**Hand-over after the visit to the hire company's main depot**

They rent survey gear to building contractors and want a robotic total station: a motorised surveying instrument that finds a prism and follows it. It comes with its tribrach and a field tablet, so that one person can work alone from the prism. Expect 2,000 a year.

- It stands on ordinary tripods (5/8 inch, 11 threads to the inch). It must also drop into the tribrachs they own: dish 80 mm across, three studs at 120° on a 29 mm radius. The sight line lies 196 mm above that seat, level with their prisms.
- Both axes turn without end at 45°/s. It measures in both telescope faces with the handle on.
- The objective end carries a filter or sun shade of 0.1 kg.
- Range is 3,000 m to a prism and 400 m to a bare wall. It finds a prism unaided at 250 m. Whenever it works to a prism, the beam must be laser class 1.
- It runs 8 hours at an average of 4 W from a 7.4 V battery changed in the field, and also takes 12 V from outside.
- It takes SD cards and USB sticks.
- It works outdoors, IP55, from -20 to 50 °C.
- Packed, it is at most 450 mm high on its tribrach and 250 mm wide. Everything together, tablet included, weighs at most 7.5 kg.
- Hirers shove the telescope round by hand, powered or not. They also pick the whole thing up by the handle with a 6 kg tripod still screwed on. Neither may harm it.
- The depot checks every unit between hires, so it has to open and go back together without drama.

The maker is a precision instrument works. It grinds no glass, and it has one collimator bench, which every unit must pass through.

# The design

**What the hirers do to it**

I start with the abuse, because it sets more sizes than the surveying does. When someone lifts the instrument with a tripod attached, the azimuth axis carries the foot (0.7 kg), the tribrach (0.8 kg) and the tripod (6 kg). That is 74 N, and I double it to 147 N for a snatch. The handle carries all 12 kg, so 235 N.

Driving it is milder. About 4.5 kg turns in azimuth, at a radius of gyration of roughly 65 mm, so 0.019 kg m². Reaching 45°/s in 0.1 s takes 0.15 N m plus seal drag. In elevation a 0.1 kg shade at 75 mm asks for 0.07 N m.

**Two axes and a telescope that must pass under the handle**

The telescope hangs between two uprights. A single arm would be lighter, but its bearings would sit perhaps 20 mm apart, where 0.005 mm of play tilts the sight line by 52 seconds of arc. With one bearing in each upright they are 87 mm apart, and the same play costs 12 seconds.

The frame is one A380 die casting, mostly with 3.5 mm walls. Milled from solid it would start as an 11 kg block, which is no way to make 2,000 a year. Both bearing bores are cut in one set-up from the finished spindle seat. Placed within 0.04 mm over 84 mm, they leave the axes square within 1.6 minutes, and calibration in both faces removes that.

The eyepiece is the longest reach from the elevation axis, 90.7 mm. The handle's bar lies 94.5 mm above that axis, so the telescope passes with 3.5 mm to spare, even with the dioptre ring turned fully out. This also settles the distance meter. A second objective above the first, with the same 57.5 mm bezel, would reach a radius of 108 mm and hit the handle. So sighting, ranging and the aiming camera share one 50 mm objective and are separated by a 28 mm cube behind it.

**The azimuth bearing**

The spindle must be hollow, for leads and for the plummet's beam, and its sleeve carries a 30 mm clutch thread outside. Bought bearings for a 17 mm shaft are 26 mm across and would leave under 2 mm of wall beneath that thread. Instead an 18 mm spindle of hardened 100Cr6 runs in a ground 16MnCr5 sleeve with 0.004 mm of play. Sixteen 4 mm balls in a cone at the top carry and centre it.

A 40 N wave spring keeps the balls seated when foot and tribrach hang from the spindle (15 N). With the tripod on, the spring closes by 0.3 mm onto a steel collar. The glass circle had 1 mm to its reading heads and keeps 0.7 mm.

In elevation, flanged 25 x 37 bearings sit in the frame with 0.025 mm of interference. At 50 °C the aluminium has opened by 37 x 30 x 9.5e-6 = 0.011 mm, so they still grip. At the loose ends of the JS5 bore and P5 ring only 0.002 mm remains, so bores and bearings have to be paired.

**A drive that holds itself and yields to a hand**

A 13 mm motor gives 3 mN m. Spur gears alone would need five stages of about 4:1, and a brake to hold position. I use one 18:72 pair and a single-start worm. The worm's lead angle is 3.3°, so it holds without current.

The azimuth wheel has 200 teeth, 800:1 overall, so 45°/s takes 6,000 rpm. The same wheel in elevation would have a tip radius of 40.5 mm, and the upright's hollow is 39 mm. That axis gets 160 teeth, 640:1 and 4,800 rpm.

A 3 N spring swings the worm into mesh and takes up the backlash. Its lever makes that 4.2 N at the teeth, which holds 4.2 / tan 20° x 40 mm = 0.46 N m in azimuth. In elevation the drive's own weight works against it and the wheel is smaller, so 0.33 N m remains. I rate the axes at 0.35 and 0.28 N m. At 0.35 N m I estimate that the greased worm needs 5.8 N mm, and the motor delivers 3 x 4 x 0.9 = 10.8.

Because the worm locks, a shove must slip somewhere. Each wheel is clamped between friction washers by a 70 N wave spring: 70 x 2 faces x 17.5 mm x 0.25 = 0.6 N m, or 7 N at the eyepiece. Before that point the worm backs off by less than 0.3 mm, of the 0.8 mm that the teeth engage, and a pin stops it there.

Since the wheel can slip, counting motor turns is useless for angles. Each axis has a coded glass circle and two opposed heads, which also cancel off-centre mounting.

**Finding the prism, and eyes**

The camera alone would have to search row by row. A laser fan in the upper cap searches a whole turn in 8 s. For ranging, a 4.7 mW laser passes a grey lens that transmits 6%. That leaves 0.28 mW, inside class 1. A spring holds the lens in the beam, and a solenoid draws it out only for bare walls, where the beam is class 3R. A position sensor must see the lens before the laser comes on for a prism.

**Tribrach and handle**

The tribrach's knob turns a slotted ring over the heads of the three studs, and three nested wave washers press it down on them with 210 N. That resists 210 x 0.2 x 33 mm = 1.4 N m, so the clutch slips first. It also exceeds the 133 N of a snatched tripod and tribrach. The spring plate over the foot screws presses with 180 N against 123 N. Four latch buttons share the handle's load, 59 N each.

**Covers, seals and leads**

The moulded covers and knobs are ASA, which stands sunlight, mostly 2.2 mm thick. At this volume moulds are justified, and they ask for draft and even walls. Flat plates are laser-cut, round metal parts turned. Foam gaskets close onto hard stops, so no one can overtighten them. O-rings seal the focus, the door latch and the antenna pivot, and greased felt seals both axes.

Endless turning rules out cable loops. A 6-way slip ring sits under the spindle and an 8-way one at the outer end of the left trunnion. Clips and a moulded guard keep leads off gears and glass. Keyboard leads have 80 mm of slack, so the keyboard can lie beside the frame while it is unplugged.

Lenses, circles, heads, motors, ball bearings, sensors and displays are bought.

**Assembly and the one bench**

The foot, the two drives and the telescope are built separately. The spindle and azimuth drive go into the frame, then the foot from below, then tilt sensor and plummet from above. The telescope is lowered between its bearings and the trunnions slide in from outside. Drive, circle and drive board follow, then covers, keyboard and handle.

Eight units a day share the collimator. That is an hour each in an eight-hour shift; whether the settings fit has to be timed. The reticle has four screws under a ring that unscrews over the eyepiece, and the laser has three, so both are set on the assembled telescope, before its caps go on. The search unit lies above the laser's screws, so a ball-ended key has to reach them at a slant of about 20°. The depot can reset the reticle the same way.

**Against the brief**

- Tripod thread, studs on 29 mm, 196 mm: met. Dish: not shown. The 80.0 mm foot has no play in a dish of exactly 80 mm, so the hirers' dishes must be measured and the foot turned to suit.
- Without end, both faces: met. 45°/s: motor and gearing reach it (6,000 of 9,000 rpm), but it isn't shown for azimuth, which keeps only 0.2 N m for the drag of its felt. That is to be tested, above all at -20 °C, and too much drag calls for softer felt.
- 0.1 kg on the objective: met, 0.07 of 0.28 N m. A shade can be only about 24 mm long, or it meets the handle.
- Ranges and prism search: to be tested.
- Class 1 to a prism: met, 0.28 of the 0.39 mW allowed.
- 8 hours: 7.4 x 4.4 / 4 = 8.1 h from a new pack in mild weather, too close to count as met until one has been run down. Missed with a worn pack or in hard frost; a second pack or the 12 V socket covers it. So every set includes a second pack: two that give only half their charge still last 8.1 h, and a test of worn packs at -20 °C has to show that they give that much.
- 12 V (13 W through its fuse, for 4 W), SD and USB: met.
- IP55 and -20 to 50 °C: to be tested.
- Size: met, 408 mm high (415 with the foot screws fully out) and 226 mm wide, of 450 and 250. The antenna must be folded.
- Mass: met, 6.9 of 7.5 kg with both packs, 6.7 kg with one.
- Hand turning: slips at 0.6 N m, or 19 N on the elevation wheel's teeth; that they bear it has to be worked out.
- Lifting with a tripod: met by the sums above but for the moulded handle, whose stress at 235 N has to be worked out before its pull test.
- Opening at the depot: met for the instrument's covers, though the bottom pan and the keyboard's six screws need fresh sealant each time. Screws that cut their threads in the keyboard's plastic would stand only so many openings, so six M2 screws in brass inserts close it. Its two middle bosses are 6.4 mm thick for that, as 5.2 mm would leave less than 1 mm of wall round the insert. The four screws that hold the main board still cut their threads in plastic, and come out only to change the board or the display. Taking the telescope out means warming its bonded trunnion bearings; the hirers must say whether the depot has to. Met for the tablet: four of its six screws lie under bonded bumpers, which would have to be peeled off for a new battery, so each bumper has a 7 mm hole over its screw. The bumpers are bonded to the case's back alone, and their lips fold off the front. The tablet's six screws cut their threads in plastic, but come out only for a new battery, and then need fresh sealant too.

There are some other weak spots. Both bubbles are bonded in, with no adjustment, so the depot can't reset them. That stays open: they need adjusting screws, or the hirers' consent to go without. The card door is a rubber plug that would get lost if it were loose, and the open port would not be IP55. So a 50 mm strap, moulded on the door, ties it to its cover. It folds up behind the door, and must not be caught in the seal. The brief sets no angle accuracy, but the spindle's lower end can wander 0.002 mm over 46 mm, or 9 seconds. The tilt sensor has to correct that, and a test must show that it does.

I hold the release of the model that follows until the tests named above are passed and the sums, measurements and hirers' answers still open are in and acted on.

design.py (build123d, millimetres) builds the pieces and their assembly, and ends with product, the parts list, where each made piece names the folder of its shop programs. Its other words: bodies: what moves as one, the first standing still; joins: how the copies of a body hold; joints: a tree, each at 0 in the pose drawn; stops: copies that meet at the end of a range; loops: pins that close a linkage; couples: gears, screws, belts and cables; springs: their two ends; cables: drawn only; order: each copy with the way it comes from, and how far; show: about six seconds of the product at work; along: threaded on before the wire is fixed; yearly: how many are made in a year; spec: the ratings, loads, sizes and flows of such a product; drives: what moves each axis; tools: tool points with their payload; tolerances: datums, sizes and fits that matter, by piece. Part 1 of 6:

FILE: design.py
"""Robotic total station on its tribrach, with the field tablet leaning against it."""

import math
from functools import cache

from build123d import *


SIDES = (1, -1)


def tan(degrees):
    return math.tan(math.radians(degrees))


def polar(radius, degrees):
    return radius * math.cos(math.radians(degrees)), radius * math.sin(math.radians(degrees))


def circle_of(radius, count, first=0):
    return [polar(radius, first + 360 * k / count) for k in range(count)]


def corners(x, y):
    return [(a * x, b * y) for a in SIDES for b in SIDES]


# ---- Axes
SEAT_Z = 44  # the tribrach's dish
AXIS_Z = SEAT_Z + 196  # the elevation axis
TILT = 4
DRAFT = 1  # on castings and mouldings
WALL = 2.2  # of moulded covers
COVE, ROOT_R = WALL / 2, 0.6  # radii inside mouldings: between walls, and at the roots of ribs and bosses
SHUT_OFF = 3.5  # the lean of edges along which a mould's halves shut on each other
LEAD_IN, LEAD_IN_ANGLE = 1.2, 20  # the cone before each bore that squeezes an O-ring, ISO 3601-2
CLEAR = {1.6: 1.8, 2: 2.4, 2.2: 2.6, 2.5: 2.9, 2.9: 3.3, 3: 3.4}  # clearance holes
COUNTERBORE = 5.3  # for M2.5 cap screws, DIN 974
PILOT = {2.2: 1.8, 2.9: 2.3}  # for thread-forming screws in plastic
BOARD_T = 1.6
CENTRE_HOLE = (0.7, 1.2)  # radius and depth, in the ends of long turned pieces
SEAM, SEAM_FOAM, CORD = 1, 1.5, 1.5  # the gap in a sealed seam, the foam in it, and the O-rings' cord
LARGE_WASHER = (3.2, 9, 0.8)  # ISO 7093 M3
ADJUSTING_SPRING = dict(wire=0.5, outer=3.6, active_coils=3, free_length=5.6, fitted_length=4.2)  # 8.5 N, round each M2 screw of a three-point mount
TAPE = 0.6  # acrylic foam tape under the panes takes up their shrinkage against the ASA, 0.35 at the most

# ---- Tribrach
SCREW_R, SCREW_FIRST = 49, 90  # the three foot screws
FOOT_SCREWS = circle_of(SCREW_R, 3, SCREW_FIRST)
BASE_ARC, BASE_OFFSET, BASE_CORNER = 120.5, 70, 17  # the base plate's three arcs
BASE_H, BASE_FLOOR, BASE_RIM = 9, 4.5, 5
SPRING_Z, SPRING_T, SPRING_LIFT = 7.5, 0.8, 0.3  # the spring plate, and how far the foot screws bend it: 60 N each
SPRING_SCREWS = circle_of(25, 3, SCREW_FIRST)
TRIPOD_D, TRIPOD_PITCH, TRIPOD_SEAT = 15.875, 25.4 / 11, 22  # tripod thread 5/8-11 UNC
TRIPOD_NUT = [(TRIPOD_D / 2, 0.5), (TRIPOD_SEAT / 2 + 0.02, 0.5, 0.5), (TRIPOD_SEAT / 2 + 0.02, SPRING_Z), (12.5, SPRING_Z), (12.5, 14, 0.5), (TRIPOD_D / 2, 14)]
LEVEL_D, LEVEL_PITCH, LEVEL_RANGE = 8, 0.75, (-3, 7)
TIP_D, TIP_Z, VEE_FLOOR = 6, 5.4, 2  # each screw stands on a ball in the greased radial vee of a hardened pad, so that it can lean
VEE_APEX, PAD_SEAT, PAD_FLANGE, PAD_Z = TIP_Z - TIP_D / math.sqrt(2), 10, 13, (0.2, 3)
VEE_PAD = [(0, PAD_Z[0]), (PAD_SEAT / 2 - 0.02, PAD_Z[0], 0.3), (PAD_SEAT / 2 - 0.02, PAD_Z[1]), (PAD_FLANGE / 2, PAD_Z[1]), (PAD_FLANGE / 2, BASE_FLOOR, 0.2), (0, BASE_FLOOR)]
LOBE_ANGLES = [SCREW_FIRST + 120 * k for k in range(3)]
PLAY_SCREW, PLAY_Z = (3, 8), 33.5  # a nylon-tipped screw in each lobe takes the play out of the foot screw's thread
FOOT_KNOB_D, FOOT_KNOB_Z, KNURL_D = 36.5, (10.5, 24), 9
TRIBRACH_R, TRIBRACH_Z, LOBE_R = 47, (28, 48), 12.5
BUSH_D, BUSH_THREAD_Z, BUSH_RELIEF = 12, 39, 9.5
SCREW_TOP, STOP_THREAD = BUSH_THREAD_Z + LEVEL_RANGE[1], 6.5  # a washer on the screw's top ends its travel
FOOT_SCREW = [(0, TIP_Z - 0.3), (3.8, TIP_Z - 0.3), (3.8, 6), (6.5, 6, 0.3), (6.5, SPRING_Z + SPRING_LIFT, 0.2), (KNURL_D / 2, SPRING_Z + SPRING_LIFT), (KNURL_D / 2, 24, 0.5), (3.4, 24), (3.4, 26), (LEVEL_D / 2, 26), (LEVEL_D / 2, SCREW_TOP, 0.6), (0, SCREW_TOP)]
FOOT_BUSH = [(LEVEL_D / 2, 27), (7.5, 27, 0.2), (7.5, TRIBRACH_Z[0]), (BUSH_D / 2 + 0.02, TRIBRACH_Z[0]), (BUSH_D / 2 + 0.02, 52.5, 0.5), (BUSH_RELIEF / 2, 52.5), (BUSH_RELIEF / 2, BUSH_THREAD_Z), (LEVEL_D / 2, BUSH_THREAD_Z)]
CAP_D, CAP_TOP = 15, 55
DISH_D, DISH_FLOOR, DISH_BORE, DISH_STOCK = 80.2, 39, 27, 0.5  # the standard forced-centring dish
STUD_R, STUD_D, STUD_HOLE, STUD_HEAD, STUD_EYE = 29, 10, 10.2, 8.4, 9.8
STUDS = circle_of(STUD_R, 3, SCREW_FIRST)
LOBE_CORES = [polar(41, 50), polar(41, 76.5), *[polar(42, SCREW_FIRST + 120 * k + 16 * s) for k in range(3) for s in SIDES if k or s > 0]]  # even out the walls
SOCKET_ANGLE, SOCKET_Z = 150, 54  # the foot's socket lies in the dish's notch
BUBBLE_AT, BUBBLE_D, BUBBLE_H, BUBBLE_CORE = polar(54, 65), 18, 8, (9.6, 53.8)
LOCK_ANGLE, LOCK_Z, LOCK_D, LOCK_THROW, CRANK_PIN = -72, 30.5, 10, 3.2, (3.5, 3.2)
LOCK_INNER, LOCK_OUTER, LOCK_GROOVE = 41, 50, 46  # radii of the lock shaft's ends and groove
LOCK_SHAFT = [(0, LOCK_INNER), (LOCK_D / 2 - 0.03, LOCK_INNER), (LOCK_D / 2 - 0.03, LOCK_GROOVE - 1.3), (3.5, LOCK_GROOVE - 1.3), (3.5, LOCK_GROOVE + 1.3), (LOCK_D / 2 - 0.03, LOCK_GROOVE + 1.3), (LOCK_D / 2 - 0.03, LOCK_OUTER + 0.3, 0.3), (3, LOCK_OUTER + 0.3), (3, LOCK_OUTER + 6, 0.4), (0, LOCK_OUTER + 6)]
RING_T, RING_R, RING_TAB, RING_TAB_W, RING_TAB_Z = 2, (16.6, 36), 40, 12, 22.5  # lock ring
RING_SHOULDER, RING_LIFT = 3, 0.3  # open, the ring lies on its screws' heads; the studs' heads lift it against three nested wave washers, 210 N, and the foot slips only at twice the clutch's torque
RING_Z = DISH_FLOOR - RING_SHOULDER + RING_LIFT
WAVE_WASHER = (33.2, 39.6, 0.5, 1.9)  # for a 6203 bearing, 3.55 high when free, 70 N
LOCK_SPRINGS = [RING_Z + RING_T + k * WAVE_WASHER[2] for k in range(3)]
RING_SLOT = (CRANK_PIN[0] + 0.2, LOCK_THROW + CRANK_PIN[0] + 0.8, 0.3)  # for the crank pin; its upper end stops the lock knob both ways
RING_SLOT_Z = LOCK_Z + CRANK_PIN[0] / 2 + 0.02 - RING_SLOT[1]
RING_SWING = math.degrees(math.asin(LOCK_THROW / (RING_TAB - RING_T / 2)))  # to each side
RING_SCREW_R, RING_SCREW_FIRST = 23, 30  # their tips lie under the foot's recess
RING_SCREWS = circle_of(RING_SCREW_R, 3, RING_SCREW_FIRST)

# ---- Worm drives, alike on both axes; the worm lies along X, the wheel toward +Y
WORM_M, WORM_D, WORM_HALF, WORM_BACKLASH = 0.4, 7, 6.5, 0  # the mesh springs take up all backlash
WORM_ANGLE = math.degrees(math.asin(WORM_M / WORM_D))  # the worm's lead and the wheels' helix, both right-handed
WHEEL_M = WORM_M / math.cos(math.radians(WORM_ANGLE))  # in the wheel's plane
WORM_LEAD = math.pi * WHEEL_M
AZIMUTH_TEETH, ELEVATION_TEETH, WHEEL_T = 200, 160, 4
SPUR_M, PINION_TEETH, GEAR_TEETH, SPUR_BACKLASH = 0.3, 18, 72, 0.04
MOTOR_Y = -SPUR_M * (PINION_TEETH + GEAR_TEETH) / 2
MOTOR_D, MOTOR_L, MOTOR_SHAFT, MOTOR_PILOT, MOTOR_HOLES, MOTOR_FLAT = 13, 31, 2, 6, 5, 0.8
CHEEK_X, CHEEK_R, CHEEK_TOP = (15.5, 19.5), 5.8, 8
GEAR_X, GEAR_HUB_X, GEAR_HUB_D, GEAR_SCREW_X = (24.7, 26.7), 19.8, 10, 22.2
CARRIER_Y, CARRIER_Z, CARRIER_SEAT = (-20, 2), (-13, -7.1), -13.5
CARRIER_PIVOT, PIVOT_R = (-23.5, WORM_D / 2), 4.4  # on the pitch line, so that the worm's thrust doesn't swing the carrier
CARRIER_PIN, PIN_HOLE, PIN_DEPTH = (9, -14), 4.8, 4.5  # the worm floats by 0.29 each way, of 0.8 that the teeth engage
PIN_HOLES = (PIN_DEPTH + 1.5, PIN_DEPTH)  # their depths: through the shelf, and blind in the upright
CARRIER_X = CARRIER_PIVOT[0] - PIVOT_R
CARRIER_PLAN = [
    (0, CARRIER_Y[0], 6), (CARRIER_X, -CHEEK_R, 3), (CARRIER_X, CARRIER_PIVOT[1] + PIVOT_R, PIVOT_R), (-20.5, CARRIER_PIVOT[1] + PIVOT_R, 3), (-CHEEK_X[0], CHEEK_R, 0), (CHEEK_X[1], CHEEK_R, 0), (CHEEK_X[1], CARRIER_Y[0], 0)]
PIVOT_BEARING, PIVOT_BEARINGS_Z, PIVOT_SEAT, PIVOT_BORE = (4, 7, 2.5), (-12.4, 4.5), 7.02, 5.8  # MR74; the upper one is bonded to the post under a weight, so the pivot has no play
POST_R, POST_TOP = PIVOT_BEARING[0] / 2 - 0.01, PIVOT_BEARINGS_Z[1] + PIVOT_BEARING[2] + 0.3
PIVOT_POST = [(1.35, CARRIER_SEAT), (3.3, CARRIER_SEAT), (3.3, CARRIER_SEAT + 0.8), (2.45, CARRIER_SEAT + 0.8), (2.45, PIVOT_BEARINGS_Z[0]), (POST_R, PIVOT_BEARINGS_Z[0]), (POST_R, POST_TOP, 0.2), (1.35, POST_TOP)]
# The spring's 3 N press the worm in with 4.2 N (3.7 in elevation, less the drive's weight), which holds it down to 0.46 and 0.33 N m.
# Greased, the worm then takes 4.3 N mm idle, 5.8 at the rated torque and 10.7 where the clutch slips, of the 10.8 that the motor gives it.
MESH_SPRING = dict(wire=0.4, outer=3.6, active_coils=9, free_length=14, fitted_length=10)
WORM_BEARING, WORM_SEAT, WORM_RELIEF = (4, 9, 4), 9.02, (7.4, 0.4)  # 684; one outer ring stops on its seat's floor, the other is bonded in under a weight, which takes out the end play
WORM = [(0, CENTRE_HOLE[1] - CHEEK_X[1]), (CENTRE_HOLE[0], -CHEEK_X[1]), (2, -CHEEK_X[1], 0.3), (2, -CHEEK_X[0]), (2.6, -CHEEK_X[0]), (2.6, -WORM_HALF), (WORM_D / 2 + WORM_M, -WORM_HALF, 0.8), (WORM_D / 2 + WORM_M, WORM_HALF, 0.8), (2.6, WORM_HALF), (2.6, CHEEK_X[0]), (2, CHEEK_X[0]), (2, GEAR_X[1], 0.3), (CENTRE_HOLE[0], GEAR_X[1]), (0, GEAR_X[1] - CENTRE_HOLE[1])]
WORM_FLAT = 1.6  # from the axis, under the gear's set screw
WORM_GAP = WORM_LEAD / 2 - 2 * 1.25 * WORM_M * math.tan(math.radians(20))  # the groove's width at its root
GEAR_BLANK = [(2.01, GEAR_HUB_X, 0.2), (GEAR_HUB_D / 2, GEAR_HUB_X, 0.3), (GEAR_HUB_D / 2, GEAR_X[0]), (SPUR_M * (GEAR_TEETH + 2) / 2, GEAR_X[0]), (SPUR_M * (GEAR_TEETH + 2) / 2, GEAR_X[1]), (2.01, GEAR_X[1], 0.2)]
PINION_BLANK = [(MOTOR_SHAFT / 2, GEAR_HUB_X, 0.2), (SPUR_M * (PINION_TEETH + 2) / 2, GEAR_HUB_X), (SPUR_M * (PINION_TEETH + 2) / 2, GEAR_X[1]), (MOTOR_SHAFT / 2, GEAR_X[1])]

# ---- Slip clutches and graduated circles, alike on both axes; lengths from the wheel's middle
CLUTCH_D, CLUTCH_PITCH, CLUTCH_FACE_D = 30, 1, 40
FRICTION_T = 1
CLUTCH_SEAT = WHEEL_T / 2 + FRICTION_T
CLUTCH_NUT_Z, CLUTCH_NUT_T, CLUTCH_END = CLUTCH_SEAT + WAVE_WASHER[3], 6, 11
CLUTCH_NUT = [(CLUTCH_D / 2, -1.5), (16.4, -1.5, 0.3), (16.4, 0), (CLUTCH_FACE_D / 2, 0, 0.3), (CLUTCH_FACE_D / 2, CLUTCH_NUT_T, 0.5), (CLUTCH_D / 2, CLUTCH_NUT_T)]
CLUTCH_NUT_HOLES = circle_of(17.5, 2)  # for a pin spanner
CIRCLE_D, CIRCLE_BORE, CIRCLE_T, CIRCLE_HUB_D = 60, 34, 3, 42
HEAD_R, HEAD_EARS, AZIMUTH_EARS, HEAD_EAR_T, HEAD_GAP = (23, 37), (31, 16), (32.5, 9.5), 4, 6  # read heads; the circle lies HEAD_GAP from their seat


def clutch_section(middle):
    """The stretch of a shaft's section from the clutch's face to the end of the nut's thread."""
    r = CLUTCH_D / 2
    return [(CLUTCH_FACE_D / 2, middle - CLUTCH_SEAT, 0.3), (r, middle - CLUTCH_SEAT), (r, middle + CLUTCH_SEAT), (r - 0.8, middle + CLUTCH_SEAT), (r - 0.8, middle + CLUTCH_SEAT + 2), (r, middle + CLUTCH_SEAT + 2), (r, middle + CLUTCH_END, 0.6)]


# ---- Foot and azimuth axis
FOOT_D, FOOT_TOP, FOOT_WEB, FOOT_ROOM, FOOT_RECESS = 80, 66, 62, 38, (50, 49)
FELT_Z, FELT_BORE, FELT_D, PAN_BORE = (61, 64), 76, 83, 81.9  # the felt is squeezed by 0.5, and by 0.15 at the least with all scatter and at 50 C
COLLAR_D, COLLAR_TOP, LABYRINTH_GAP, LABYRINTH_T, LABYRINTH_Z = PAN_BORE + 4.4, 65, 0.8, 1.6, 63  # a ring on the foot reaches over the pan's collar; the gap is packed with grease
SLEEVE_PILOT, SLEEVE_FLANGE, SLEEVE_TOP, SLEEVE_NECK = 30, (54, 71), 110, 28
FOOT = [(FOOT_RECESS[0] / 2, SEAT_Z, 0.5), (FOOT_D / 2, SEAT_Z, 1), (FOOT_D / 2, FELT_Z[0]), (FELT_BORE / 2, FELT_Z[0]), (FELT_BORE / 2, FELT_Z[1]), (FOOT_D / 2, FELT_Z[1]), (FOOT_D / 2, FOOT_TOP, 0.5), (SLEEVE_PILOT / 2 + 0.04, FOOT_TOP, 0.5), (SLEEVE_PILOT / 2 + 0.04, FOOT_WEB), (FOOT_ROOM / 2, FOOT_WEB), (FOOT_ROOM / 2, FOOT_RECESS[1]), (FOOT_RECESS[0] / 2, FOOT_RECESS[1])]
SOCKET_FACE, SOCKET_L, FUSE_AT = (12, 0.6), 8, (16, 95)  # the spot face: d and depth; the inlet fuse: radius and angle
STUD_THREAD, STUD_TOMMY = 7, (2, SEAT_Z - 1.8)  # the hole for a tommy bar: d, z
STUD = [(0, RING_Z - 3), (STUD_HEAD / 2, RING_Z - 3, 1), (STUD_HEAD / 2, RING_Z - 0.5), (3.2, RING_Z), (2.5, RING_Z), (2.5, DISH_FLOOR + 0.5), (STUD_D / 2, DISH_FLOOR + 0.5, 0.5), (STUD_D / 2, SEAT_Z, 0.2), (1.9, SEAT_Z), (1.9, SEAT_Z + 1.5), (2.5, SEAT_Z + 1.5), (2.5, SEAT_Z + STUD_THREAD, 0.5), (0, SEAT_Z + STUD_THREAD)]
SLEEVE_SCREWS, SPINDLE_SCREWS, COLLECTOR_SCREWS = circle_of(23, 4, 15), circle_of(18.5, 4, 45), circle_of(22, 3)
AZIMUTH_WHEEL_Z, AZIMUTH_CIRCLE_Z = 86.5, 104
SPINDLE_D, SPINDLE_BORE, SPINDLE_END, SPINDLE_SEAT, SPINDLE_TOP, SPINDLE_FLANGE_D = 18, 10, 57.5, 118, 122, 44
ROTOR_PLAY, ROTOR_DOG, DOG_SLOT = 0.5, 2, 2.5  # each slip ring's rotor runs on its own bearings, with play all round in the shaft, and a dog in a slot takes it along
SPINDLE_SLOT_DEPTH = 1.8
SPINDLE_R = SPINDLE_D / 2 - 0.002  # ground to suit its sleeve, and lapped in
BALL_D, BALL_COUNT, TRACK_Z = 4, 16, 113  # the balls run between the sleeve's cone, the spindle and its flange: they carry it and centre it
BALL_R = SPINDLE_R + BALL_D / 2
CONE_APEX = TRACK_Z - BALL_D / 2 - BALL_R - BALL_D / math.sqrt(2)
CONE = [(SLEEVE_TOP - CONE_APEX, SLEEVE_TOP), (SPINDLE_D / 2, CONE_APEX + SPINDLE_D / 2)]
CIRCLIP_Z = FOOT_WEB - 1.5  # DIN 471, 18 x 1.2
AXIS_WAVE, THRUST_WASHER = (21.4, 25.6, 0.3, 1.3), (SPINDLE_D + 0.25, 26, 1)  # on the circlip: 40 N keep the balls seated when the 15 N of foot and tribrach hang from them
STOP_COLLAR_Z, STOP_COLLAR_T, END_FLOAT = CIRCLIP_Z + 1.2, 1, 0.3  # a jolt moves either axis by END_FLOAT, to a steel stop; the glass circles lie 1 from their heads' jaws
AXIS_WAVE_Z = STOP_COLLAR_Z + STOP_COLLAR_T
THRUST_Z = AXIS_WAVE_Z + AXIS_WAVE[3] + THRUST_WASHER[2]
STOP_COLLAR = [
    (SPINDLE_D / 2 + 0.05, STOP_COLLAR_Z), (AXIS_WAVE[1] / 2, STOP_COLLAR_Z), (AXIS_WAVE[1] / 2, AXIS_WAVE_Z), (AXIS_WAVE[0] / 2 - 0.15, AXIS_WAVE_Z),
    (AXIS_WAVE[0] / 2 - 0.15, AXIS_WAVE_Z + AXIS_WAVE[3] - END_FLOAT, 0.2), (SPINDLE_D / 2 + 0.05, AXIS_WAVE_Z + AXIS_WAVE[3] - END_FLOAT, 0.2)]
SLEEVE = [(SPINDLE_D / 2, THRUST_Z, 0.3), (THRUST_WASHER[1] / 2 + 0.1, THRUST_Z), (THRUST_WASHER[1] / 2 + 0.1, FOOT_WEB, 0.3), (SLEEVE_PILOT / 2, FOOT_WEB, 0.5), (SLEEVE_PILOT / 2, FOOT_TOP), (SLEEVE_FLANGE[0] / 2, FOOT_TOP, 0.3), (SLEEVE_FLANGE[0] / 2, SLEEVE_FLANGE[1], 0.5), (CLUTCH_FACE_D / 2, SLEEVE_FLANGE[1]), *clutch_section(AZIMUTH_WHEEL_Z), (SLEEVE_NECK / 2, AZIMUTH_WHEEL_Z + CLUTCH_END), (SLEEVE_NECK / 2, SLEEVE_TOP, 0.4), *CONE]
SPINDLE = [(SPINDLE_BORE / 2, SPINDLE_END, 0.3), (SPINDLE_R, SPINDLE_END, 0.6), (SPINDLE_R, CIRCLIP_Z), (8.5, CIRCLIP_Z), (8.5, CIRCLIP_Z + 1.3), (SPINDLE_R, CIRCLIP_Z + 1.3), (SPINDLE_R, TRACK_Z), (SPINDLE_FLANGE_D / 2, TRACK_Z, 0.3), (SPINDLE_FLANGE_D / 2, SPINDLE_SEAT, 0.3), (SPINDLE_R, SPINDLE_SEAT), (SPINDLE_R, SPINDLE_TOP, 0.5), (SPINDLE_BORE / 2, SPINDLE_TOP, 0.3)]
CIRCLE_HUB = [(SLEEVE_NECK / 2 + 0.02, AZIMUTH_WHEEL_Z + CLUTCH_END, 0.3), (CIRCLE_HUB_D / 2, AZIMUTH_WHEEL_Z + CLUTCH_END, 0.5), (CIRCLE_HUB_D / 2, AZIMUTH_CIRCLE_Z, 0.3), (CIRCLE_BORE / 2 - 0.1, AZIMUTH_CIRCLE_Z), (CIRCLE_BORE / 2 - 0.1, AZIMUTH_CIRCLE_Z + CIRCLE_T, 0.5), (SLEEVE_NECK / 2 + 0.02, AZIMUTH_CIRCLE_Z + CIRCLE_T, 0.3)]

# ---- Elevation axis; distances from the middle of the instrument
TRUNNION_BEARING, BEARING_FLANGE, BEARING_SEAT, BEARING_PRESS = (25, 37, 7), (40, 1.5), 45.5, 0.025  # F6805-2RS; the warmed frame takes them, and still grips at 50 C, where it has gained 0.011
TRUNNION_FOOT, TRUNNION_BORE, TRUNNION_SCREW_X = 34.5, 8, 45.5
TRUNNION_SCREWS = circle_of(8.7, 3, 90)
ELEVATION_WHEEL_X, ELEVATION_CIRCLE_X, ELEVATION_SHIFT = 58, 52, 0.6
BEARING_END = BEARING_SEAT + BEARING_FLANGE[1]
PRELOAD_WAVE = (26.4, 31.6, 0.4, 1.6)  # wave washer for a 6201 bearing, 3 high when free, 50 N
JOURNAL_R = TRUNNION_BEARING[0] / 2 - 0.01  # ground seats: both trunnions slide in, so nothing is pressed through the balls, and are bonded under the washer's preload, so the axis has no play
END_STOP_R, END_STOP_X = PRELOAD_WAVE[0] / 2 - 0.1, BEARING_END + END_FLOAT  # a step inside the wave washer
TRUNNION_SLOT = (8.5, 3)  # for the slip ring's dog: reach and depth
DRIVE_TRUNNION = [(TRUNNION_BORE / 2, TRUNNION_FOOT, 0.3), (JOURNAL_R, TRUNNION_FOOT, 0.5), (JOURNAL_R, BEARING_END), (14.2, BEARING_END), (14.2, BEARING_END + 1.5), (CLUTCH_FACE_D / 2, BEARING_END + 1.5, 0.3), *clutch_section(ELEVATION_WHEEL_X), (TRUNNION_BORE / 2, ELEVATION_WHEEL_X + CLUTCH_END, 0.3)]
CIRCLE_TRUNNION_END = ELEVATION_CIRCLE_X + CIRCLE_T + 1
CIRCLE_TRUNNION = [(TRUNNION_BORE / 2, TRUNNION_FOOT, 0.3), (JOURNAL_R, TRUNNION_FOOT, 0.5), (JOURNAL_R, END_STOP_X), (END_STOP_R, END_STOP_X), (END_STOP_R, BEARING_END + PRELOAD_WAVE[3]), (CIRCLE_HUB_D / 2, BEARING_END + PRELOAD_WAVE[3], 0.3), (CIRCLE_HUB_D / 2, ELEVATION_CIRCLE_X, 0.3), (CIRCLE_BORE / 2 - 0.1, ELEVATION_CIRCLE_X), (CIRCLE_BORE / 2 - 0.1, CIRCLE_TRUNNION_END, 0.5), (TRUNNION_BORE / 2, CIRCLE_TRUNNION_END, 0.3)]
BRIDGE_X, BRIDGE_T, BRIDGE_HOLES, SLIP_RING_HOLES = 62, 2, [(-13, 42), (13, 42)], [(-11, 0), (11, 0)]  # carries the elevation slip ring
BRIDGE_D = CIRCLE_D + 4  # it covers the glass circle

# ---- Alidade frame
FRAME_X, GAP_X, FLANK_X = 66, 37, 64
FRAME_BOTTOM, DECK_Z, FRAME_TOP, SKIN_BOTTOM = 71.5, 140, 295, 69.5
CORNER_R = 4
TOP_DEPTH, DEPTH_TAPER, BULGE_R = 27.5, 0.048, 42.5  # half depth of an upright at its top, and its gain per mm downward
PANEL_Y, PANEL_Z, PANEL_LEAN = 60.6, 105.5, 14  # the middle of the two slanted faces
FRAME_WALL, FRAME_STOCK, INNER_WALL_X, CEILING_Z, ROOF_Z = 3.5, 0.5, 42, 134, 289
PANEL_WALL, PANEL_WINDOW, PANEL_SCREWS = 6.5, (102, 50), corners(56.5, 31.5)
SHELF_Z = AZIMUTH_WHEEL_Z - CARRIER_SEAT  # the azimuth drive hangs under it
WELL_D, WELL_FLOOR = 50, 123  # for the plummet and the tilt sensor
DECK_PLATE, DECK_PLATE_Z, DECK_PLATE_T, DECK_SINK = (55, 76, 6), 137.3, 2.5, 6.72
DECK_SEAL, DECK_REBATE = 51, (54.2, 1.15)  # an O-ring round the well
DECK_SCREWS, HEAD_SCREWS, HEAD_SINK = corners(16, 31), corners(*AZIMUTH_EARS[::-1]), 3.8  # the read heads' own screws lie sunk under the deck plate
TILT_SCREWS, TILT_Z, TILT_EAR_T = [(-14.5, -8), (14.5, -8), (0, -21)], WELL_FLOOR + ADJUSTING_SPRING["fitted_length"], 2  # they level the tilt sensor by up to 3 degrees
PLUMMET_SCREWS, PLUMMET_D, PLUMMET_HOLDER_T = [(-12, -1.5), (12, -1.5), (-6, 11.5)], 6, 2  # they tilt the plummet by up to 2 degrees, until its spot stands still as the alidade turns
PLUMMET_HOLDER, PLUMMET_Z = [(-15.5, -5), (15.5, -5), (15.5, 1), (-3, 15), (-9.5, 15), (-15.5, 1)], TILT_Z + PLUMMET_HOLDER_T
AZIMUTH_HEAD_Z, ELEVATION_HEAD_X = AZIMUTH_CIRCLE_Z + CIRCLE_T + HEAD_GAP, ELEVATION_CIRCLE_X - HEAD_GAP
AZIMUTH_WORM_X, ELEVATION_WORM_Z = (WHEEL_M * AZIMUTH_TEETH + WORM_D) / 2, AXIS_Z - (WHEEL_M * ELEVATION_TEETH + WORM_D) / 2
AZIMUTH_DRIVE = Location(Plane((AZIMUTH_WORM_X, 0, AZIMUTH_WHEEL_Z), x_dir=(0, -1, 0), z_dir=(0, 0, -1)))
ELEVATION_DRIVE = Location(Plane((ELEVATION_WHEEL_X, ELEVATION_SHIFT, ELEVATION_WORM_Z), x_dir=(0, 1, 0), z_dir=(1, 0, 0)))
PANEL = Location(Plane((0, PANEL_Y, PANEL_Z), x_dir=(-1, 0, 0), z_dir=(0, *polar(1, PANEL_LEAN))))  # the keyboard's side
COVER_SCREWS = [(0, 285.5), (-31.5, 84), (31.5, 84)]  # y, z
PAN_SCREWS, BRACKET_SCREWS = corners(62.5, 32), corners(60.5, 4)
PAN_PEGS, PEG_SLOT = [(-45, 65.5), (45, 65.5), (0, -65.5)], (3, 0.8, 2)  # three pegs in radial slots centre the pan, however it shrinks: a slot's width, travel and depth
GUARD_T, GUARD_Z, GUARD_BORE, GUARD_TOP, GUARD_DRAFT = 1.6, 96.7, CIRCLE_D + 4.2, 110.6, 3  # a floor over the worm wheel and a drum round the glass circle keep the leads off both
GUARD_FLOOR, GUARD_NOTCH, GUARD_SCREWS = [(118, 110), (98, 119)], (35, 29), corners(44, 32.3)  # the floor reaches into both panels' windows, and leaves the drive's room free
DRIVE_BOARD, DRIVE_BOARD_X, DRIVE_BOARD_Z, DRIVE_BOARD_HOLES = (54, 62), 47, 151, corners(23, 27)
LEG_WINDOW, LEG_WINDOW_Z = (36, 26), 120  # the cables' way from the uprights into the base
CABLE_BUSH, WELL_HOLE_Z, SHELF_HOLE = (6.8, 8, 4), 127.5, (54, 25.5)  # cable ways
CABLE_CLIP_W, CABLE_CLIP_T, CABLE_EYE = 8, 1, 2.8  # self-adhesive cable clips

# ---- Side covers, drawn on the +X side
GASKET_X, GASKET_W, GASKET_SQUEEZE = FRAME_X + 4, 3.5, 2
SIDE_CURVE = [(93.4, SKIN_BOTTOM), (100.4, 114), (102, 155), (98.2, AXIS_Z), (90.8, FRAME_TOP)]  # radius, z: two arcs
SIDE_EDGE_R, BULGE_X, COVER_SEAT = 5, 86, FRAME_X + 6.5
KNOB_D, KNOB_BODY = 32, (6.5, 22.5)
AZIMUTH_KNOB, ELEVATION_KNOB = (93.5, 0, 84.5), (87.5, 0, 195)  # their encoders' seats
DOOR_X, DOOR_Z, DOOR_STEP, DOOR_GAP = 82, (113, 228), (87, 211), 0.3
BATTERY, BATTERY_X, BATTERY_Z, BATTERY_CONTACT_Z = (41, 71, 39), 45, 163.5, 131
BATTERY_KEYS, BATTERY_KEY, KEY_REACH = [(8, 35.4), (13, -35.4)], (2.4, 4), 33  # y, z: two unlike ribs centre the pack between the door's rails, and let it in one way only
BATTERY_WELL, DOOR_RAIL_X = (47, 73.2), 47  # the door is a drawer whose two rails run in the well
DOOR_LATCH_Z, DOOR_LATCH_SEAT, LATCH_BOSS, LATCH_SEAL, LATCH_GLAND = 132.5, 99, (14, 7), 7.5, (10.3, 1.9)  # the gland lies behind its lead-in
TONGUE_X, TONGUE_T, TONGUE_W, TONGUE_L = 89.5, 2, 13, 12.5
CATCH_Y, CATCH_Z, CATCH_T, CATCH_RAMP = (11, 13.4), (119, 125), 4, 1.2  # a bridge inside the gasket; its ramps draw the door in
CATCH_ROOT = DOOR_X - WALL - COVE  # its window runs on through the cove behind it
DOOR_GASKET, DOOR_GASKET_Z, DOOR_FOAM, DOOR_SQUEEZE = [(57.6, 92.4, 6.5), (47.6, 82.4, 1.5)], 159.4, 5, 1.9
BATTERY_PAD, BATTERY_PAD_Z = (26, 16, 3), 150  # 14 N, close above the latch
LATCH_STOPS = [(-TONGUE_W / 2 - 1.45, -5.2, 3, 3.4), (6.5, TONGUE_W / 2 + 1.95, 6, 4)]  # y, z, width and height from the latch's axis: the tongue meets them when locked and a quarter turn on
BATTERY_PAD_X = BATTERY_X + BATTERY[2] + DOOR_FOAM - DOOR_SQUEEZE
CARD_DOOR_X, CARD_DOOR_Z, PORT, PORT_X = 91, (108, 168), (40, 44), 84
CARD_SLOT = (24.5, 2.4, 23)  # an SD card, 24 x 32 x 2.1, stands 9 out of it and 5 short of its door
DOOR_STRAP = [(PORT_X + x, y) for x, y in ((0.8, 14), (0.8, -10), (5.2, -10), (5.2, 18.5), (4, 18.5), (4, -8.8), (2, -8.8), (2, 14))]  # in plan, folded up behind the card door
STRAP_Z, STRAP_AT, STRAP_HOLE, STRAP_HEAD = (118.8, 122.2), (12, 120.5), 3, 4.6  # its head is pulled through a hole in the port's floor, below the card reader
CONTACT_X, CONTACT_W = GASKET_X + 4, 12  # the handle's spring contacts
HANDLE_KEY = (5, 3, 6)  # on the other cover: turned round, the handle stands on it and doesn't latch
SOLE_PAD, SOLE_PAD_X = [(14, 22, 2), (8.4, CONTACT_W + 0.4, 0.5)], CONTACT_X + 0.8  # foam under each foot takes the play out of the latches and seals the contacts

# ---- Blank cover, pan and keyboard
BLANK, BLANK_T, PANEL_GAP, PANEL_GASKET_T, PANEL_SEAT = (122, 72.5), 3.6, 1.4, 2, 1.4
PANEL_GASKET = [(113, 62, 12), (106, 55, 8)]  # outside and inside
SKIRT_R, SKIRT_Z = 52, 60
KEYBOARD, KEYBOARD_V, KEYBOARD_SPLIT, KEYBOARD_TOP = (170, 79, 7), -3, 12, 20
KEYBOARD_SCREWS = [(x, y + KEYBOARD_V) for x, y in corners(78, 32.5)]
MAIN_BOARD, MAIN_BOARD_Z, MAIN_BOARD_HOLES = (146, 70), 11.8, [(x, y) for x in (-69, -3, 69) for y in (-31.6, 31.6)]
TIE_SCREWS = MAIN_BOARD_HOLES[2:4]  # from the keyboard's face through the board; they hold the middle of its seam shut
BOARD_SCREWS = [p for p in MAIN_BOARD_HOLES if p not in TIE_SCREWS]  # the board hangs under the face, so that the display is plugged in on the bench
KEYBOARD_GASKET = [KEYBOARD, (KEYBOARD[0] - 6, KEYBOARD[1] - 6, KEYBOARD[2] - 3)]
INSERT, INSERT_HOLE = (2, 3.28, 4), 3.24  # M2 inserts for the screws that close the keyboard: bore, outside and length
SCREEN, SCREEN_X = (70, 53), -38  # 640 x 480
DISPLAY = (SCREEN[0] + 4, SCREEN[1] + 5, 1, 3.4)
KEY, KEY_PITCH, KEY_GRID, KEYS_X, SWITCH_H = 7.4, (10.2, 10.8), (7, 5), 36.5, 2.5
KEYS = [(KEYS_X + (i - (KEY_GRID[0] - 1) / 2) * KEY_PITCH[0], (j - (KEY_GRID[1] - 1) / 2) * KEY_PITCH[1]) for i in range(KEY_GRID[0]) for j in range(KEY_GRID[1])]
KEYPAD_Z = MAIN_BOARD_Z + BOARD_T - 0.5  # its rim is squeezed between board and face, and seals the keys
MAIN_PLUGS = {  # upright sockets on the main board's back, behind the cable way: x, y
    "foot": (0, 20), "plummet": (10, 20), "tilt sensor": (-10, 20), "telescope": (24, 20), "handle": (38, 20), "card reader": (-35, 20),
    "azimuth head 1": (0, 10), "azimuth head 2": (-12, 10), "drive board": (-27, 10), "elevation head 1": (14, 10), "elevation head 2": (26, 10), "azimuth knob": (38, 10)}
DRIVE_PLUGS = {"battery": (-13.5, -25.8), "main board": (0.5, -27.5), "azimuth motor": (14.2, -27.5), "elevation motor": (-11, 19), "elevation knob": (11, 19)}
PLUG_H = 3.5

# ---- Handle; each shell is drawn on the +Y side
HANDLE_TOP = 408
HANDLE_CURVE = [(91.8, FRAME_TOP), (79.4, 360), (65.5, HANDLE_TOP)]  # radius, z
HANDLE_FACE = [(TOP_DEPTH, FRAME_TOP), (22.5, 357), (14, HANDLE_TOP)]  # y, z
HANDLE_INNER_X, HANDLE_EDGE_R, GRIP_Z, BAR_Z = 48.5, 4, 393.5, (334.5, 361)
DOME_D, DOME_H = 31, 3.2
TUBE_D, TUBE_Y, TUBE_Z, TUBE_X, TUBE_SEAM, TUBE_GAP = 25, 24, 347.5, 75, 65, 1
SHOE_X, SHOE_TOP, SHOE_Y, SHOE_R = (44.5, 69), 316.5, 28.4, 8
BUTTON_AT, BUTTON_D, BUTTON_STROKE, BUTTON_COLLAR = (BRACKET_SCREWS[0][0], 308), 11.5, 4.5, 18
HANDLE_SCREWS = [(70.5, 315.5, 20), (50, 300, 20), (60.5, 365.5, 15)]  # x, z, half the spacer's length
SPACER_D = 4.5
BRACKET_T, BRACKET_Y, BRACKET_W, BRACKET_TOP, LAND_D = 2, 12, 14, 315, 8
SOLE_NOTCH = BRACKET_Y + 0.2  # from the shells' seam
KEYHOLE, KEYHOLE_Z = (LAND_D + 0.2, 4.8), BUTTON_AT[1] - 0.08  # its eye and its mouth; the sole's foam lifts the land against the mouth's two corners
LATCH_SPRING = dict(wire=0.5, outer=6, active_coils=8, free_length=22, fitted_length=16)
BUTTON = [(0, 5), (2.3, 5, 0.4), (2.3, 8), (LAND_D / 2, 8, 0.3), (LAND_D / 2, 12.6, 0.4), (2, 12.6), (2, BRACKET_Y + BUTTON_STROKE), (6.7, BRACKET_Y + BUTTON_STROKE, 0.2), (6.7, BUTTON_COLLAR, 0.2), (BUTTON_D / 2, BUTTON_COLLAR), (BUTTON_D / 2, 30.2, 0.8), (0, 30.6)]
RADIO_BOARD, RADIO_RIB_X, RADIO_NOTCH = (138, 44), 30, 3
INDICATORS = [-50, -55.5, -61, -66.5]  # x, on the keyboard's side
RADIO_PLUGS = {"contacts": (-62, 0), "antenna": (-24, -13.5)}
RADIO_BAY, BAY_LEAD = [(147.4, BAR_Z[1] - BAR_Z[0], 3), (143, BAR_Z[1] - BAR_Z[0] - 4.8, 0.8)], (-66, 2)  # a rib and a gasket close the bar round the radio; the contacts' lead is sealed in a notch: x, size
SCOOP_X, SCOOP_D, SCOOP_DEPTH = -20, 8, 0.7  # the groove that tapers out from each tube's end
ANTENNA_X, ANTENNA_SWING, PLINTH_Y = TUBE_X - TUBE_D / 2, 90, TUBE_Y + 1  # the front tube swings upright about its left end
ANTENNA_BACK_Y, ANTENNA_BOSS, ANTENNA_LUG = (PLINTH_Y + 0.8, PLINTH_Y + 2.6), (21, 21.2), (8.7, 3.2, 165, 195)  # the boss: d, y; the stop lug: radius, width, angles
ANTENNA_SEAL, ANTENNA_GLAND = 8, (11.6, 0.45)  # the O-ring seals the pivot and holds the antenna with 0.15 N m, against the 0.02 of its weight
CLIP_Y = ANTENNA_BOSS[1] - 0.7
ANTENNA_PIVOT = [
    (1.5, CLIP_Y - 1.3, 0.3), (4, CLIP_Y - 1.3, 0.4), (4, CLIP_Y), (3, CLIP_Y), (3, CLIP_Y + 0.8), (4, CLIP_Y + 0.8), (4, ANTENNA_BACK_Y[1]), (6, ANTENNA_BACK_Y[1]), (6, ANTENNA_BACK_Y[1] + 1.2, 0.2), (1.5, ANTENNA_BACK_Y[1] + 1.2, 0.4)]

# ---- Telescope, about the middle of the two axes, looking along -Y; turned pieces lie along Z, which points to the eyepiece
BODY = (72, 104, 61)
BODY_X, BODY_Y, BODY_Z = (size / 2 for size in BODY)
BAY_X, BAY_Y, BULKHEAD_Y, BODY_DRAFT = 29, 46.5, (6, 11), 0.6
CAP_SCREWS = corners(31.6, 47.6)
CAP_FLANGE, CAP_TOP_Z, CAP_DRAFT = 5, 69, 2.5
CAP_GASKET = [(*BODY[:2], 2.5), (BODY[0] - 6, BODY[1] - 6, 1)]
CAP_NOSE, CAP_CHEEKS = (55, 102), (70, 87)  # the two blocks of a cap's cross-shaped plan
WINDOW, WINDOW_Z = (44.5, 24), 51.3
SIGHT_Z, SIGHT_D, SIGHT_L, SIGHT_FOOT, SIGHT_SCREWS = 77, 7.5, 28, 2, [(8.5, -6), (8.5, 6)]
LEDGES, LEDGE_Z = [(s * 25, y) for s in SIDES for y in (-32, -9)], -14
BEZEL_D, BEZEL_Y, CELL_D, CELL_END, CELL_SCREW_Y = 57.5, -65, 54, -41, -49
CELL_DOG, DOG_HOLE = (1.5, 1.3), 1.55  # the set screw's point clocks the cell; the emitter mirror is cemented in a jig that takes the same hole
LENS_D, LENS_Y, LENS_RING_D, LENS_RING_PITCH = 50, (-58, -48), 52, 0.75
OBJECTIVE_CELL = [(LENS_RING_D / 2, BEZEL_Y, 0.3), (BEZEL_D / 2, BEZEL_Y, 0.8), (BEZEL_D / 2, -BODY_Y, 0.2), (CELL_D / 2 - 0.01, -BODY_Y), (CELL_D / 2 - 0.01, CELL_END, 0.5), (23, CELL_END, 0.3), (23, LENS_Y[1]), (LENS_D / 2 + 0.03, LENS_Y[1]), (LENS_D / 2 + 0.03, LENS_Y[0] + 1), (LENS_RING_D / 2 + 0.2, LENS_Y[0] + 1), (LENS_RING_D / 2 + 0.2, LENS_Y[0] - 1), (LENS_RING_D / 2, LENS_Y[0] - 1)]
LENS_RING = [(23, LENS_Y[0] - 4.5, 0.6), (LENS_RING_D / 2, LENS_Y[0] - 4.5, 0.4), (LENS_RING_D / 2, LENS_Y[0], 0.4), (23, LENS_Y[0])]
LENS_RING_HOLES = circle_of(24.5, 2)  # for a pin spanner
GUIDE_D, GUIDE_BORE, GUIDE_END, GUIDE_FLANGE = 26, 22, 70, (42, 3)
GUIDE_SCREWS = circle_of(17.5, 3, -90)
MOUNT_THREAD, EYEPIECE_THREAD, FINE_PITCH = 23, 16, 0.75
GUIDE_TUBE = [(GUIDE_BORE / 2, GUIDE_FLANGE[1], 0.4), (GUIDE_FLANGE[0] / 2, GUIDE_FLANGE[1], 0.3), (GUIDE_FLANGE[0] / 2, BULKHEAD_Y[0], 0.3), (GUIDE_D / 2 - 0.01, BULKHEAD_Y[0]), (GUIDE_D / 2 - 0.01, GUIDE_END, 0.4), (MOUNT_THREAD / 2, GUIDE_END), (MOUNT_THREAD / 2, GUIDE_END - 5), (MOUNT_THREAD / 2 + 0.15, GUIDE_END - 5), (MOUNT_THREAD / 2 + 0.15, GUIDE_END - 7), (GUIDE_BORE / 2, GUIDE_END - 7)]
FOCUS_Y, FOCUS_LEAD, FOCUS_PIN = 26, 12, (2, 6)  # the pin's place at mid travel; the lens is 3 ahead of that for infinity, and 6 behind it for 1.7 m
CAM_D, CAM_GROOVE, CAM_GROOVE_R, CAM_RELIEF = 35, 2.2, 15, (35, 39)
CAM_ENDS, CAM_BORE = (BULKHEAD_Y[1] + 0.15, GUIDE_END - 0.15), CAM_D + 0.8
CAM_START, CAM_LAND, CAM_TRIM = FOCUS_Y - 1.5 * FOCUS_LEAD, 0.8, (10, 2)  # where the groove runs out, the land beside it is cut back until it is this thick, by a slot: across and high
CAM_TIPS = [(z, 360 * (z + s * CAM_GROOVE / 2 - CAM_START) / FOCUS_LEAD, s) for z, s in ((CAM_ENDS[0], 1), (CAM_RELIEF[0], -1))]  # the land's two ends: z, angle, and the way that it thickens
CAM_TRIM_R, CAM_TRIM_ANGLE = CAM_GROOVE_R + 0.1 - CAM_TRIM[0] / 2, 360 * CAM_LAND / FOCUS_LEAD
CAM_SEAL, CAM_SEAL_Y, GUIDE_SEAL_Y, SEAL_GAP = 33, 49.2, 59, 1.33  # soft O-rings outside and inside the cam tube, squeezed by 11%; greased, they hold the focus with 0.13 N m
CAM_GLAND = [(CAM_D / 2, CAM_SEAL_Y - 1), (CAM_BORE / 2 - SEAL_GAP, CAM_SEAL_Y - 1), (CAM_BORE / 2 - SEAL_GAP, CAM_SEAL_Y + 1), (CAM_D / 2, CAM_SEAL_Y + 1)]
GUIDE_GLAND = [(GUIDE_D / 2 + 0.03, GUIDE_SEAL_Y + 1.1), (GUIDE_D / 2 + SEAL_GAP, GUIDE_SEAL_Y + 1.1), (GUIDE_D / 2 + SEAL_GAP, GUIDE_SEAL_Y - 1.1), (GUIDE_D / 2 + 0.03, GUIDE_SEAL_Y - 1.1)]
CAM_TUBE = [(GUIDE_D / 2 + 0.03, CAM_ENDS[0], 0.3), (CAM_D / 2, CAM_ENDS[0], 0.4), *CAM_GLAND, (CAM_D / 2, CAM_ENDS[1], 0.4), (GUIDE_D / 2 + 0.03, CAM_ENDS[1], 0.3), *GUIDE_GLAND, (GUIDE_D / 2 + 0.03, CAM_RELIEF[1]), (CAM_GROOVE_R + 0.2, CAM_RELIEF[1]), (CAM_GROOVE_R + 0.2, CAM_RELIEF[0]), (GUIDE_D / 2 + 0.03, CAM_RELIEF[0])]
FOCUS_LENS_D = 18

PLUNGER, PLUNGER_Y = (3, 4, 2), FOCUS_Y - 2  # d, length and ball; its 3 N keep the cell, which weighs 0.1 N, on one side of its bore
FOCUS_CELL = [(FOCUS_LENS_D / 2 + 0.03, FOCUS_Y - 11, 0.2), (GUIDE_BORE / 2 - 0.025, FOCUS_Y - 11, 0.4), (GUIDE_BORE / 2 - 0.025, FOCUS_Y + 7, 0.4), (8, FOCUS_Y + 7, 0.2), (8, FOCUS_Y - 6), (FOCUS_LENS_D / 2 + 0.03, FOCUS_Y - 6)]
FOCUS_RING_D, FOCUS_RING_Y = 57, (53, 70)
MOUNT_D, MOUNT_NOSE, MOUNT_END = 29, 18.6, 78.5
EYEPIECE_RING_Y, RING_THREAD, MOUNT_RELIEF = (GUIDE_END + 1, 76), 26, (24.8, 73.6)  # the ring unscrews over the eyepiece; the reticle's screws lie in its thread's relief: d, y
RETICLE_D, RETICLE_Y, RETICLE_CELL_D, RETICLE_SCREW_Y = 12, GUIDE_END - 3, 14.4, 72.3  # on the collimator the cell is turned until the hairs stand upright, and centred by four screws
RETICLE_CELL = [(5, RETICLE_Y - 1), (RETICLE_CELL_D / 2, RETICLE_Y - 1, 0.3), (RETICLE_CELL_D / 2, RETICLE_SCREW_Y + 1.7, 0.2), (RETICLE_D / 2 + 0.03, RETICLE_SCREW_Y + 1.7, 0.2), (RETICLE_D / 2 + 0.03, RETICLE_Y), (5, RETICLE_Y)]
EYEPIECE_MOUNT = [
    (5, GUIDE_END - 5), (MOUNT_THREAD / 2, GUIDE_END - 5, 0.5), (MOUNT_THREAD / 2, GUIDE_END - 1.5), (10.8, GUIDE_END - 1.5), (10.8, GUIDE_END), (MOUNT_D / 2, GUIDE_END, 0.2), (MOUNT_D / 2, GUIDE_END + 1, 0.2),
    (MOUNT_RELIEF[0] / 2, EYEPIECE_RING_Y[0]), (MOUNT_RELIEF[0] / 2, MOUNT_RELIEF[1]), (RING_THREAD / 2, MOUNT_RELIEF[1]), (RING_THREAD / 2, EYEPIECE_RING_Y[1], 0.4), (MOUNT_NOSE / 2, EYEPIECE_RING_Y[1]),
    (MOUNT_NOSE / 2, MOUNT_END, 0.2), (EYEPIECE_THREAD / 2, MOUNT_END), (EYEPIECE_THREAD / 2, MOUNT_END - 3.5),
    (8.15, MOUNT_END - 3.5), (8.15, MOUNT_END - 5), (7.6, MOUNT_END - 5), (7.6, RETICLE_Y - 1), (5, RETICLE_Y - 1)]
EYEPIECE_RING = [(RING_THREAD / 2, EYEPIECE_RING_Y[0]), (MOUNT_D / 2, EYEPIECE_RING_Y[0], 0.2), (MOUNT_D / 2, EYEPIECE_RING_Y[1], 0.3), (RING_THREAD / 2, EYEPIECE_RING_Y[1])]
SCALLOP_D, SCALLOP_DEPTH, SCALLOPS = 3, 1.4, circle_of(MOUNT_D / 2 + 0.3, 32)  # ball-milled round the ring's edge
DIOPTRE_D, DIOPTRE_PITCH, SLEEVE_END = 11, 0.5, 81  # half a turn each way gives 5 dioptres
GRIP_D, GRIP_END, BARREL_D = 25, 90, 19
DIMPLE_D, DIMPLE_Y, DIMPLES = 6, GRIP_END - 3.5, circle_of(14.65, 18)  # they run out toward the grip's end
SPLITTER, SPLITTER_Y = 28, -14
# The cube throws the objective's image 53 beyond its upper and lower face; a lens of f 30 on each draws it in to 22, where the camera's sensor and the receiver's diode lie.
RELAY_LENS, CAMERA_D, CAMERA_Z = (25, 7), 12, 15  # the camera is slid into focus and bonded
CAMERA_TUBE = [(RELAY_LENS[0] / 2 + 0.03, 0, 0.2), (13.9, 0), (13.9, 14, 0.5), (7.5, 14), (7.5, 18, 0.3), (CAMERA_D / 2 + 0.02, 18, 0.3), (CAMERA_D / 2 + 0.02, 12), (11.5, 12), (11.5, RELAY_LENS[1] + 0.5), (RELAY_LENS[0] / 2 + 0.03, RELAY_LENS[1] + 0.5)]
RECEIVER_SEAT, RECEIVER_L, RECEIVER_NECK = 25, 22, 14  # it is slid by up to 0.3 onto the returned spot and bonded
OPTICS_PLATE, OPTICS_PLATE_Y, RANGING_LASER_Y = (57, 42, 3), -19, -34.5
BEAM_LENS, BEAM_HOLE = (6, 2), 4  # f -65, 35 behind the objective of f 100: the beam leaves parallel
BEAM_SWITCH, BEAM_SLIDE, BEAM_STROKE, BEAM_FILTER = (26, 11, 3), (16, 7, 1.2), 6, (5, 1)  # at rest a grey lens lies in the beam: 0.3 mW and 2.6 mrad, class 1, for prisms; its coil draws it out for work without a reflector
LASER_D, LASER_SCREWS = 6, [(-17, RANGING_LASER_Y), (17, -37), (17, -28)]  # they tilt the laser until its spot lies on the cross hairs
LASER_HOLDER = [(-20.5, -40), (20.5, -40), (20.5, -24.5), (12, -24.5), (7, -29), (-20.5, -29)]
LASER_HOLDER_Z = LEDGE_Z - OPTICS_PLATE[2] - ADJUSTING_SPRING["fitted_length"]
TELESCOPE_PLUG, TELESCOPE_PLUG_AT = (11, 9, 1, 4.5), (-5, 20)  # on the bay's wall, under the upper cap: y, z
RANGING_BOARD, RANGING_TAIL, STANDOFF_L, SHIELD_T, SHIELD_H = (57, 42), 17, 30, 0.5, 10  # the tail, behind the shield, carries the sockets
SHIELD_INNER, SHIELD_L, SHIELD_HOLE = 20, 34, (-10, 5)  # the hole reaches the fan's trimmer: x and d
SEARCH_Y, SEARCH_W, SEARCH_FOOT_W, SEARCH_FOOT, SEARCH_TOP = (-41, -23), 44, 57, 4, 63
SEARCH_BORES = {"guide light": (-15, 46, 10), "fan laser": (-3.5, 52, 8), "fan receiver": (11.5, 51, 16)}  # x, z, d
OPTICS_HOLES = [(s * 19, -20) for s in SIDES]  # cable ways
RANGING_PLUGS = {  # upright sockets on the board's outer face, open to the fingers while the lower cap is off: x, y
    "guide light": (-22.5, -24.5), "fan laser": (-14, -24.5), "receiver": (0, -24.5), "fan receiver": (15, -24.5),
    "slip ring": (-19, -33.5), "beam switch": (-6, -33.5), "laser": (7, -33.5), "camera": (20, -33.5)}

# ---- Tablet: X to the right, Y up its face, the rim at z = 0
TABLET, TABLET_CROWN, TABLET_CORNER = (134, 214, 31), 3.5, 10
TABLET_SPLIT, TABLET_RIM, TABLET_EDGES, TABLET_WALL = -9, 5, (2.8, 7), 2.5  # edges: radii at front and back
TABLET_X = 111.5
BUMPER_T, BUMPER_REACH = 1.4, (42, 63)  # the bumpers begin at these x and y
GLASS_Z, GLASS_T = -2.6, 1.6
TABLET_SCREEN, TABLET_SCREEN_Y = (103, 160), 5.5
TABLET_DISPLAY = (TABLET_SCREEN[0] - 2.4, TABLET_SCREEN[1] - 2.4, 4.5)  # in its foam bed
KEY_STRIP, KEY_STRIP_Y, TABLET_CAMERA = (104, 16), -88, (56, 69)
TABLET_SCREWS = [*corners(54, 91), (59.5, 0), (-59.5, 0)]
TABLET_BOARD_SCREWS, TABLET_BOARD_Z = [(-44, 80), (44, 80), (-44, 22), (50, -70)], -22.5
TABLET_BATTERY, TABLET_BATTERY_AT = (90, 92, 14), (-8, -33)
SPEAKER_AT, CHARGE_AT, CHARGE_MOUTH = (0, -89), (-30, -90), (9.6, 4, 1.9)  # in the back


# ---------------------------------------------------------------- Features

ADD, CUT, KEEP = Mode.ADD, Mode.SUBTRACT, Mode.INTERSECT
RIGHT, LEFT, BACK, FRONT, UP, DOWN = (1, 0, 0), (-1, 0, 0), (0, 1, 0), (0, -1, 0), (0, 0, 1), (0, 0, -1)


def on(z, points):
    return [(x, y, z) for x, y in points]


def mirrored(half):
    """A symmetric polygon from its right half."""
    return [*half, *[(-a, b) for a, b in reversed(half) if a]]


def facing(at, way):
    """The plane through a point whose normal is way; its x runs along X, or along Y if way does."""
    return Plane(at, x_dir=BACK if abs(way[0]) > 0.999 else RIGHT, z_dir=way) if abs(way[0]) in (0, 1) else Plane(at, x_dir=DOWN, z_dir=way)


def rod(d, length, at=(0, 0, 0), way=UP, mode=ADD, draft=0):
    """A round boss or hole from a point, or from each of a list of points; with draft it narrows along the way."""
    foot = (Align.CENTER, Align.CENTER, Align.MIN)
    with Locations(*[facing(p, way).location for p in (at if isinstance(at, list) else [at])]):
        if draft:
            Cone(d / 2, d / 2 - length * tan(draft), length, align=foot, mode=mode)
        else:
            Cylinder(d / 2, length, align=foot, mode=mode)


def pad(width, height, radius, length, at=(0, 0, 0), way=UP, mode=ADD, draft=0):
    """A rectangular pad or pocket with round corners, placed like a rod."""
    with BuildSketch(facing((0, 0, 0), way)) as outline:
        RectangleRounded(width, height, radius) if radius else Rectangle(width, height)
    solid = extrude(outline.sketch, amount=length, taper=draft, mode=Mode.PRIVATE)
    add([Pos(p) * solid for p in (at if isinstance(at, list) else [at])], mode=mode)


def block(xs, ys, zs, mode=ADD):
    """A box between two values on each axis."""
    with Locations((sum(xs) / 2, sum(ys) / 2, sum(zs) / 2)):
        Box(*(abs(b - a) for a, b in (xs, ys, zs)), mode=mode)


def outline_on(plane, points, radius=0):
    """A closed polygon on a plane, with its corners rounded."""
    with BuildSketch(plane) as outline:
        with BuildLine():
            Polyline(*points, close=True)
        make_face()
        if radius:
            fillet(outline.vertices(), radius)
    return Sketch([f if f.normal_at().dot(plane.z_dir) > 0 else -f for f in outline.sketch.faces()])


def disc(radius, centre, seam, mode=ADD):
    """A circle in a sketch, with its seam turned to an angle where the outline doesn't use it."""
    with Locations(Pos(centre) * Rot(0, 0, seam)):
        Circle(radius, mode=mode)


def chamfered(section):
    """The corners of a turned section (r, z) or (r, z, chamfer), with the chamfers laid out."""
    points = []
    for before, here, after in zip(section[-1:] + section[:-1], section, section[1:] + section[:1]):
        for other in (before, after) if len(here) > 2 else (None,):
            share = here[2] / math.dist(here[:2], other[:2]) if other else 0
            points.append(tuple(here[k] + ((other[k] - here[k]) * share if other else 0) for k in (0, 1)))
    return points


def turned(section, mode=ADD):
    """A section revolved about Z."""
    revolve(outline_on(Plane.XZ, chamfered(section)), Axis.Z, mode=mode)


def mouth(d, size, at, way):
    """The lead-in of a hole that runs along way."""
    rod(d + 2 * size, size, at, way, CUT, 45)


def seal_mouth(d, at, way):
    """The lead-in of a bore that runs along way and squeezes an O-ring."""
    rod(d + 2 * LEAD_IN * tan(LEAD_IN_ANGLE), LEAD_IN, at, way, CUT, LEAD_IN_ANGLE)


def inside_corners(part, where=lambda p: True):
    """The edges along which two faces meet in a hollow corner, and whose middle lies where it is asked."""
    sides = {}
    for face in part.faces():
        for edge in face.edges():
            if edge.length > 0.01 and where(middle := edge @ 0.5):
                sides.setdefault(edge, []).append((face.normal_at(middle), edge % 0.5))
    return [edge for edge, ((normal, along), *other) in sides.items() if other and normal.cross(along).dot(other[0][0]) > 0.5]


def flutes(radius, count, d, depth, z0, z1):
    """Finger grooves round a knob, which deepen from z0 to z1 for draft."""
    rod(d, abs(z1 - z0), on(z0, circle_of(radius + d / 2 - depth, count, 180 / count)), UP if z1 > z0 else DOWN, CUT, -1.5 * DRAFT)
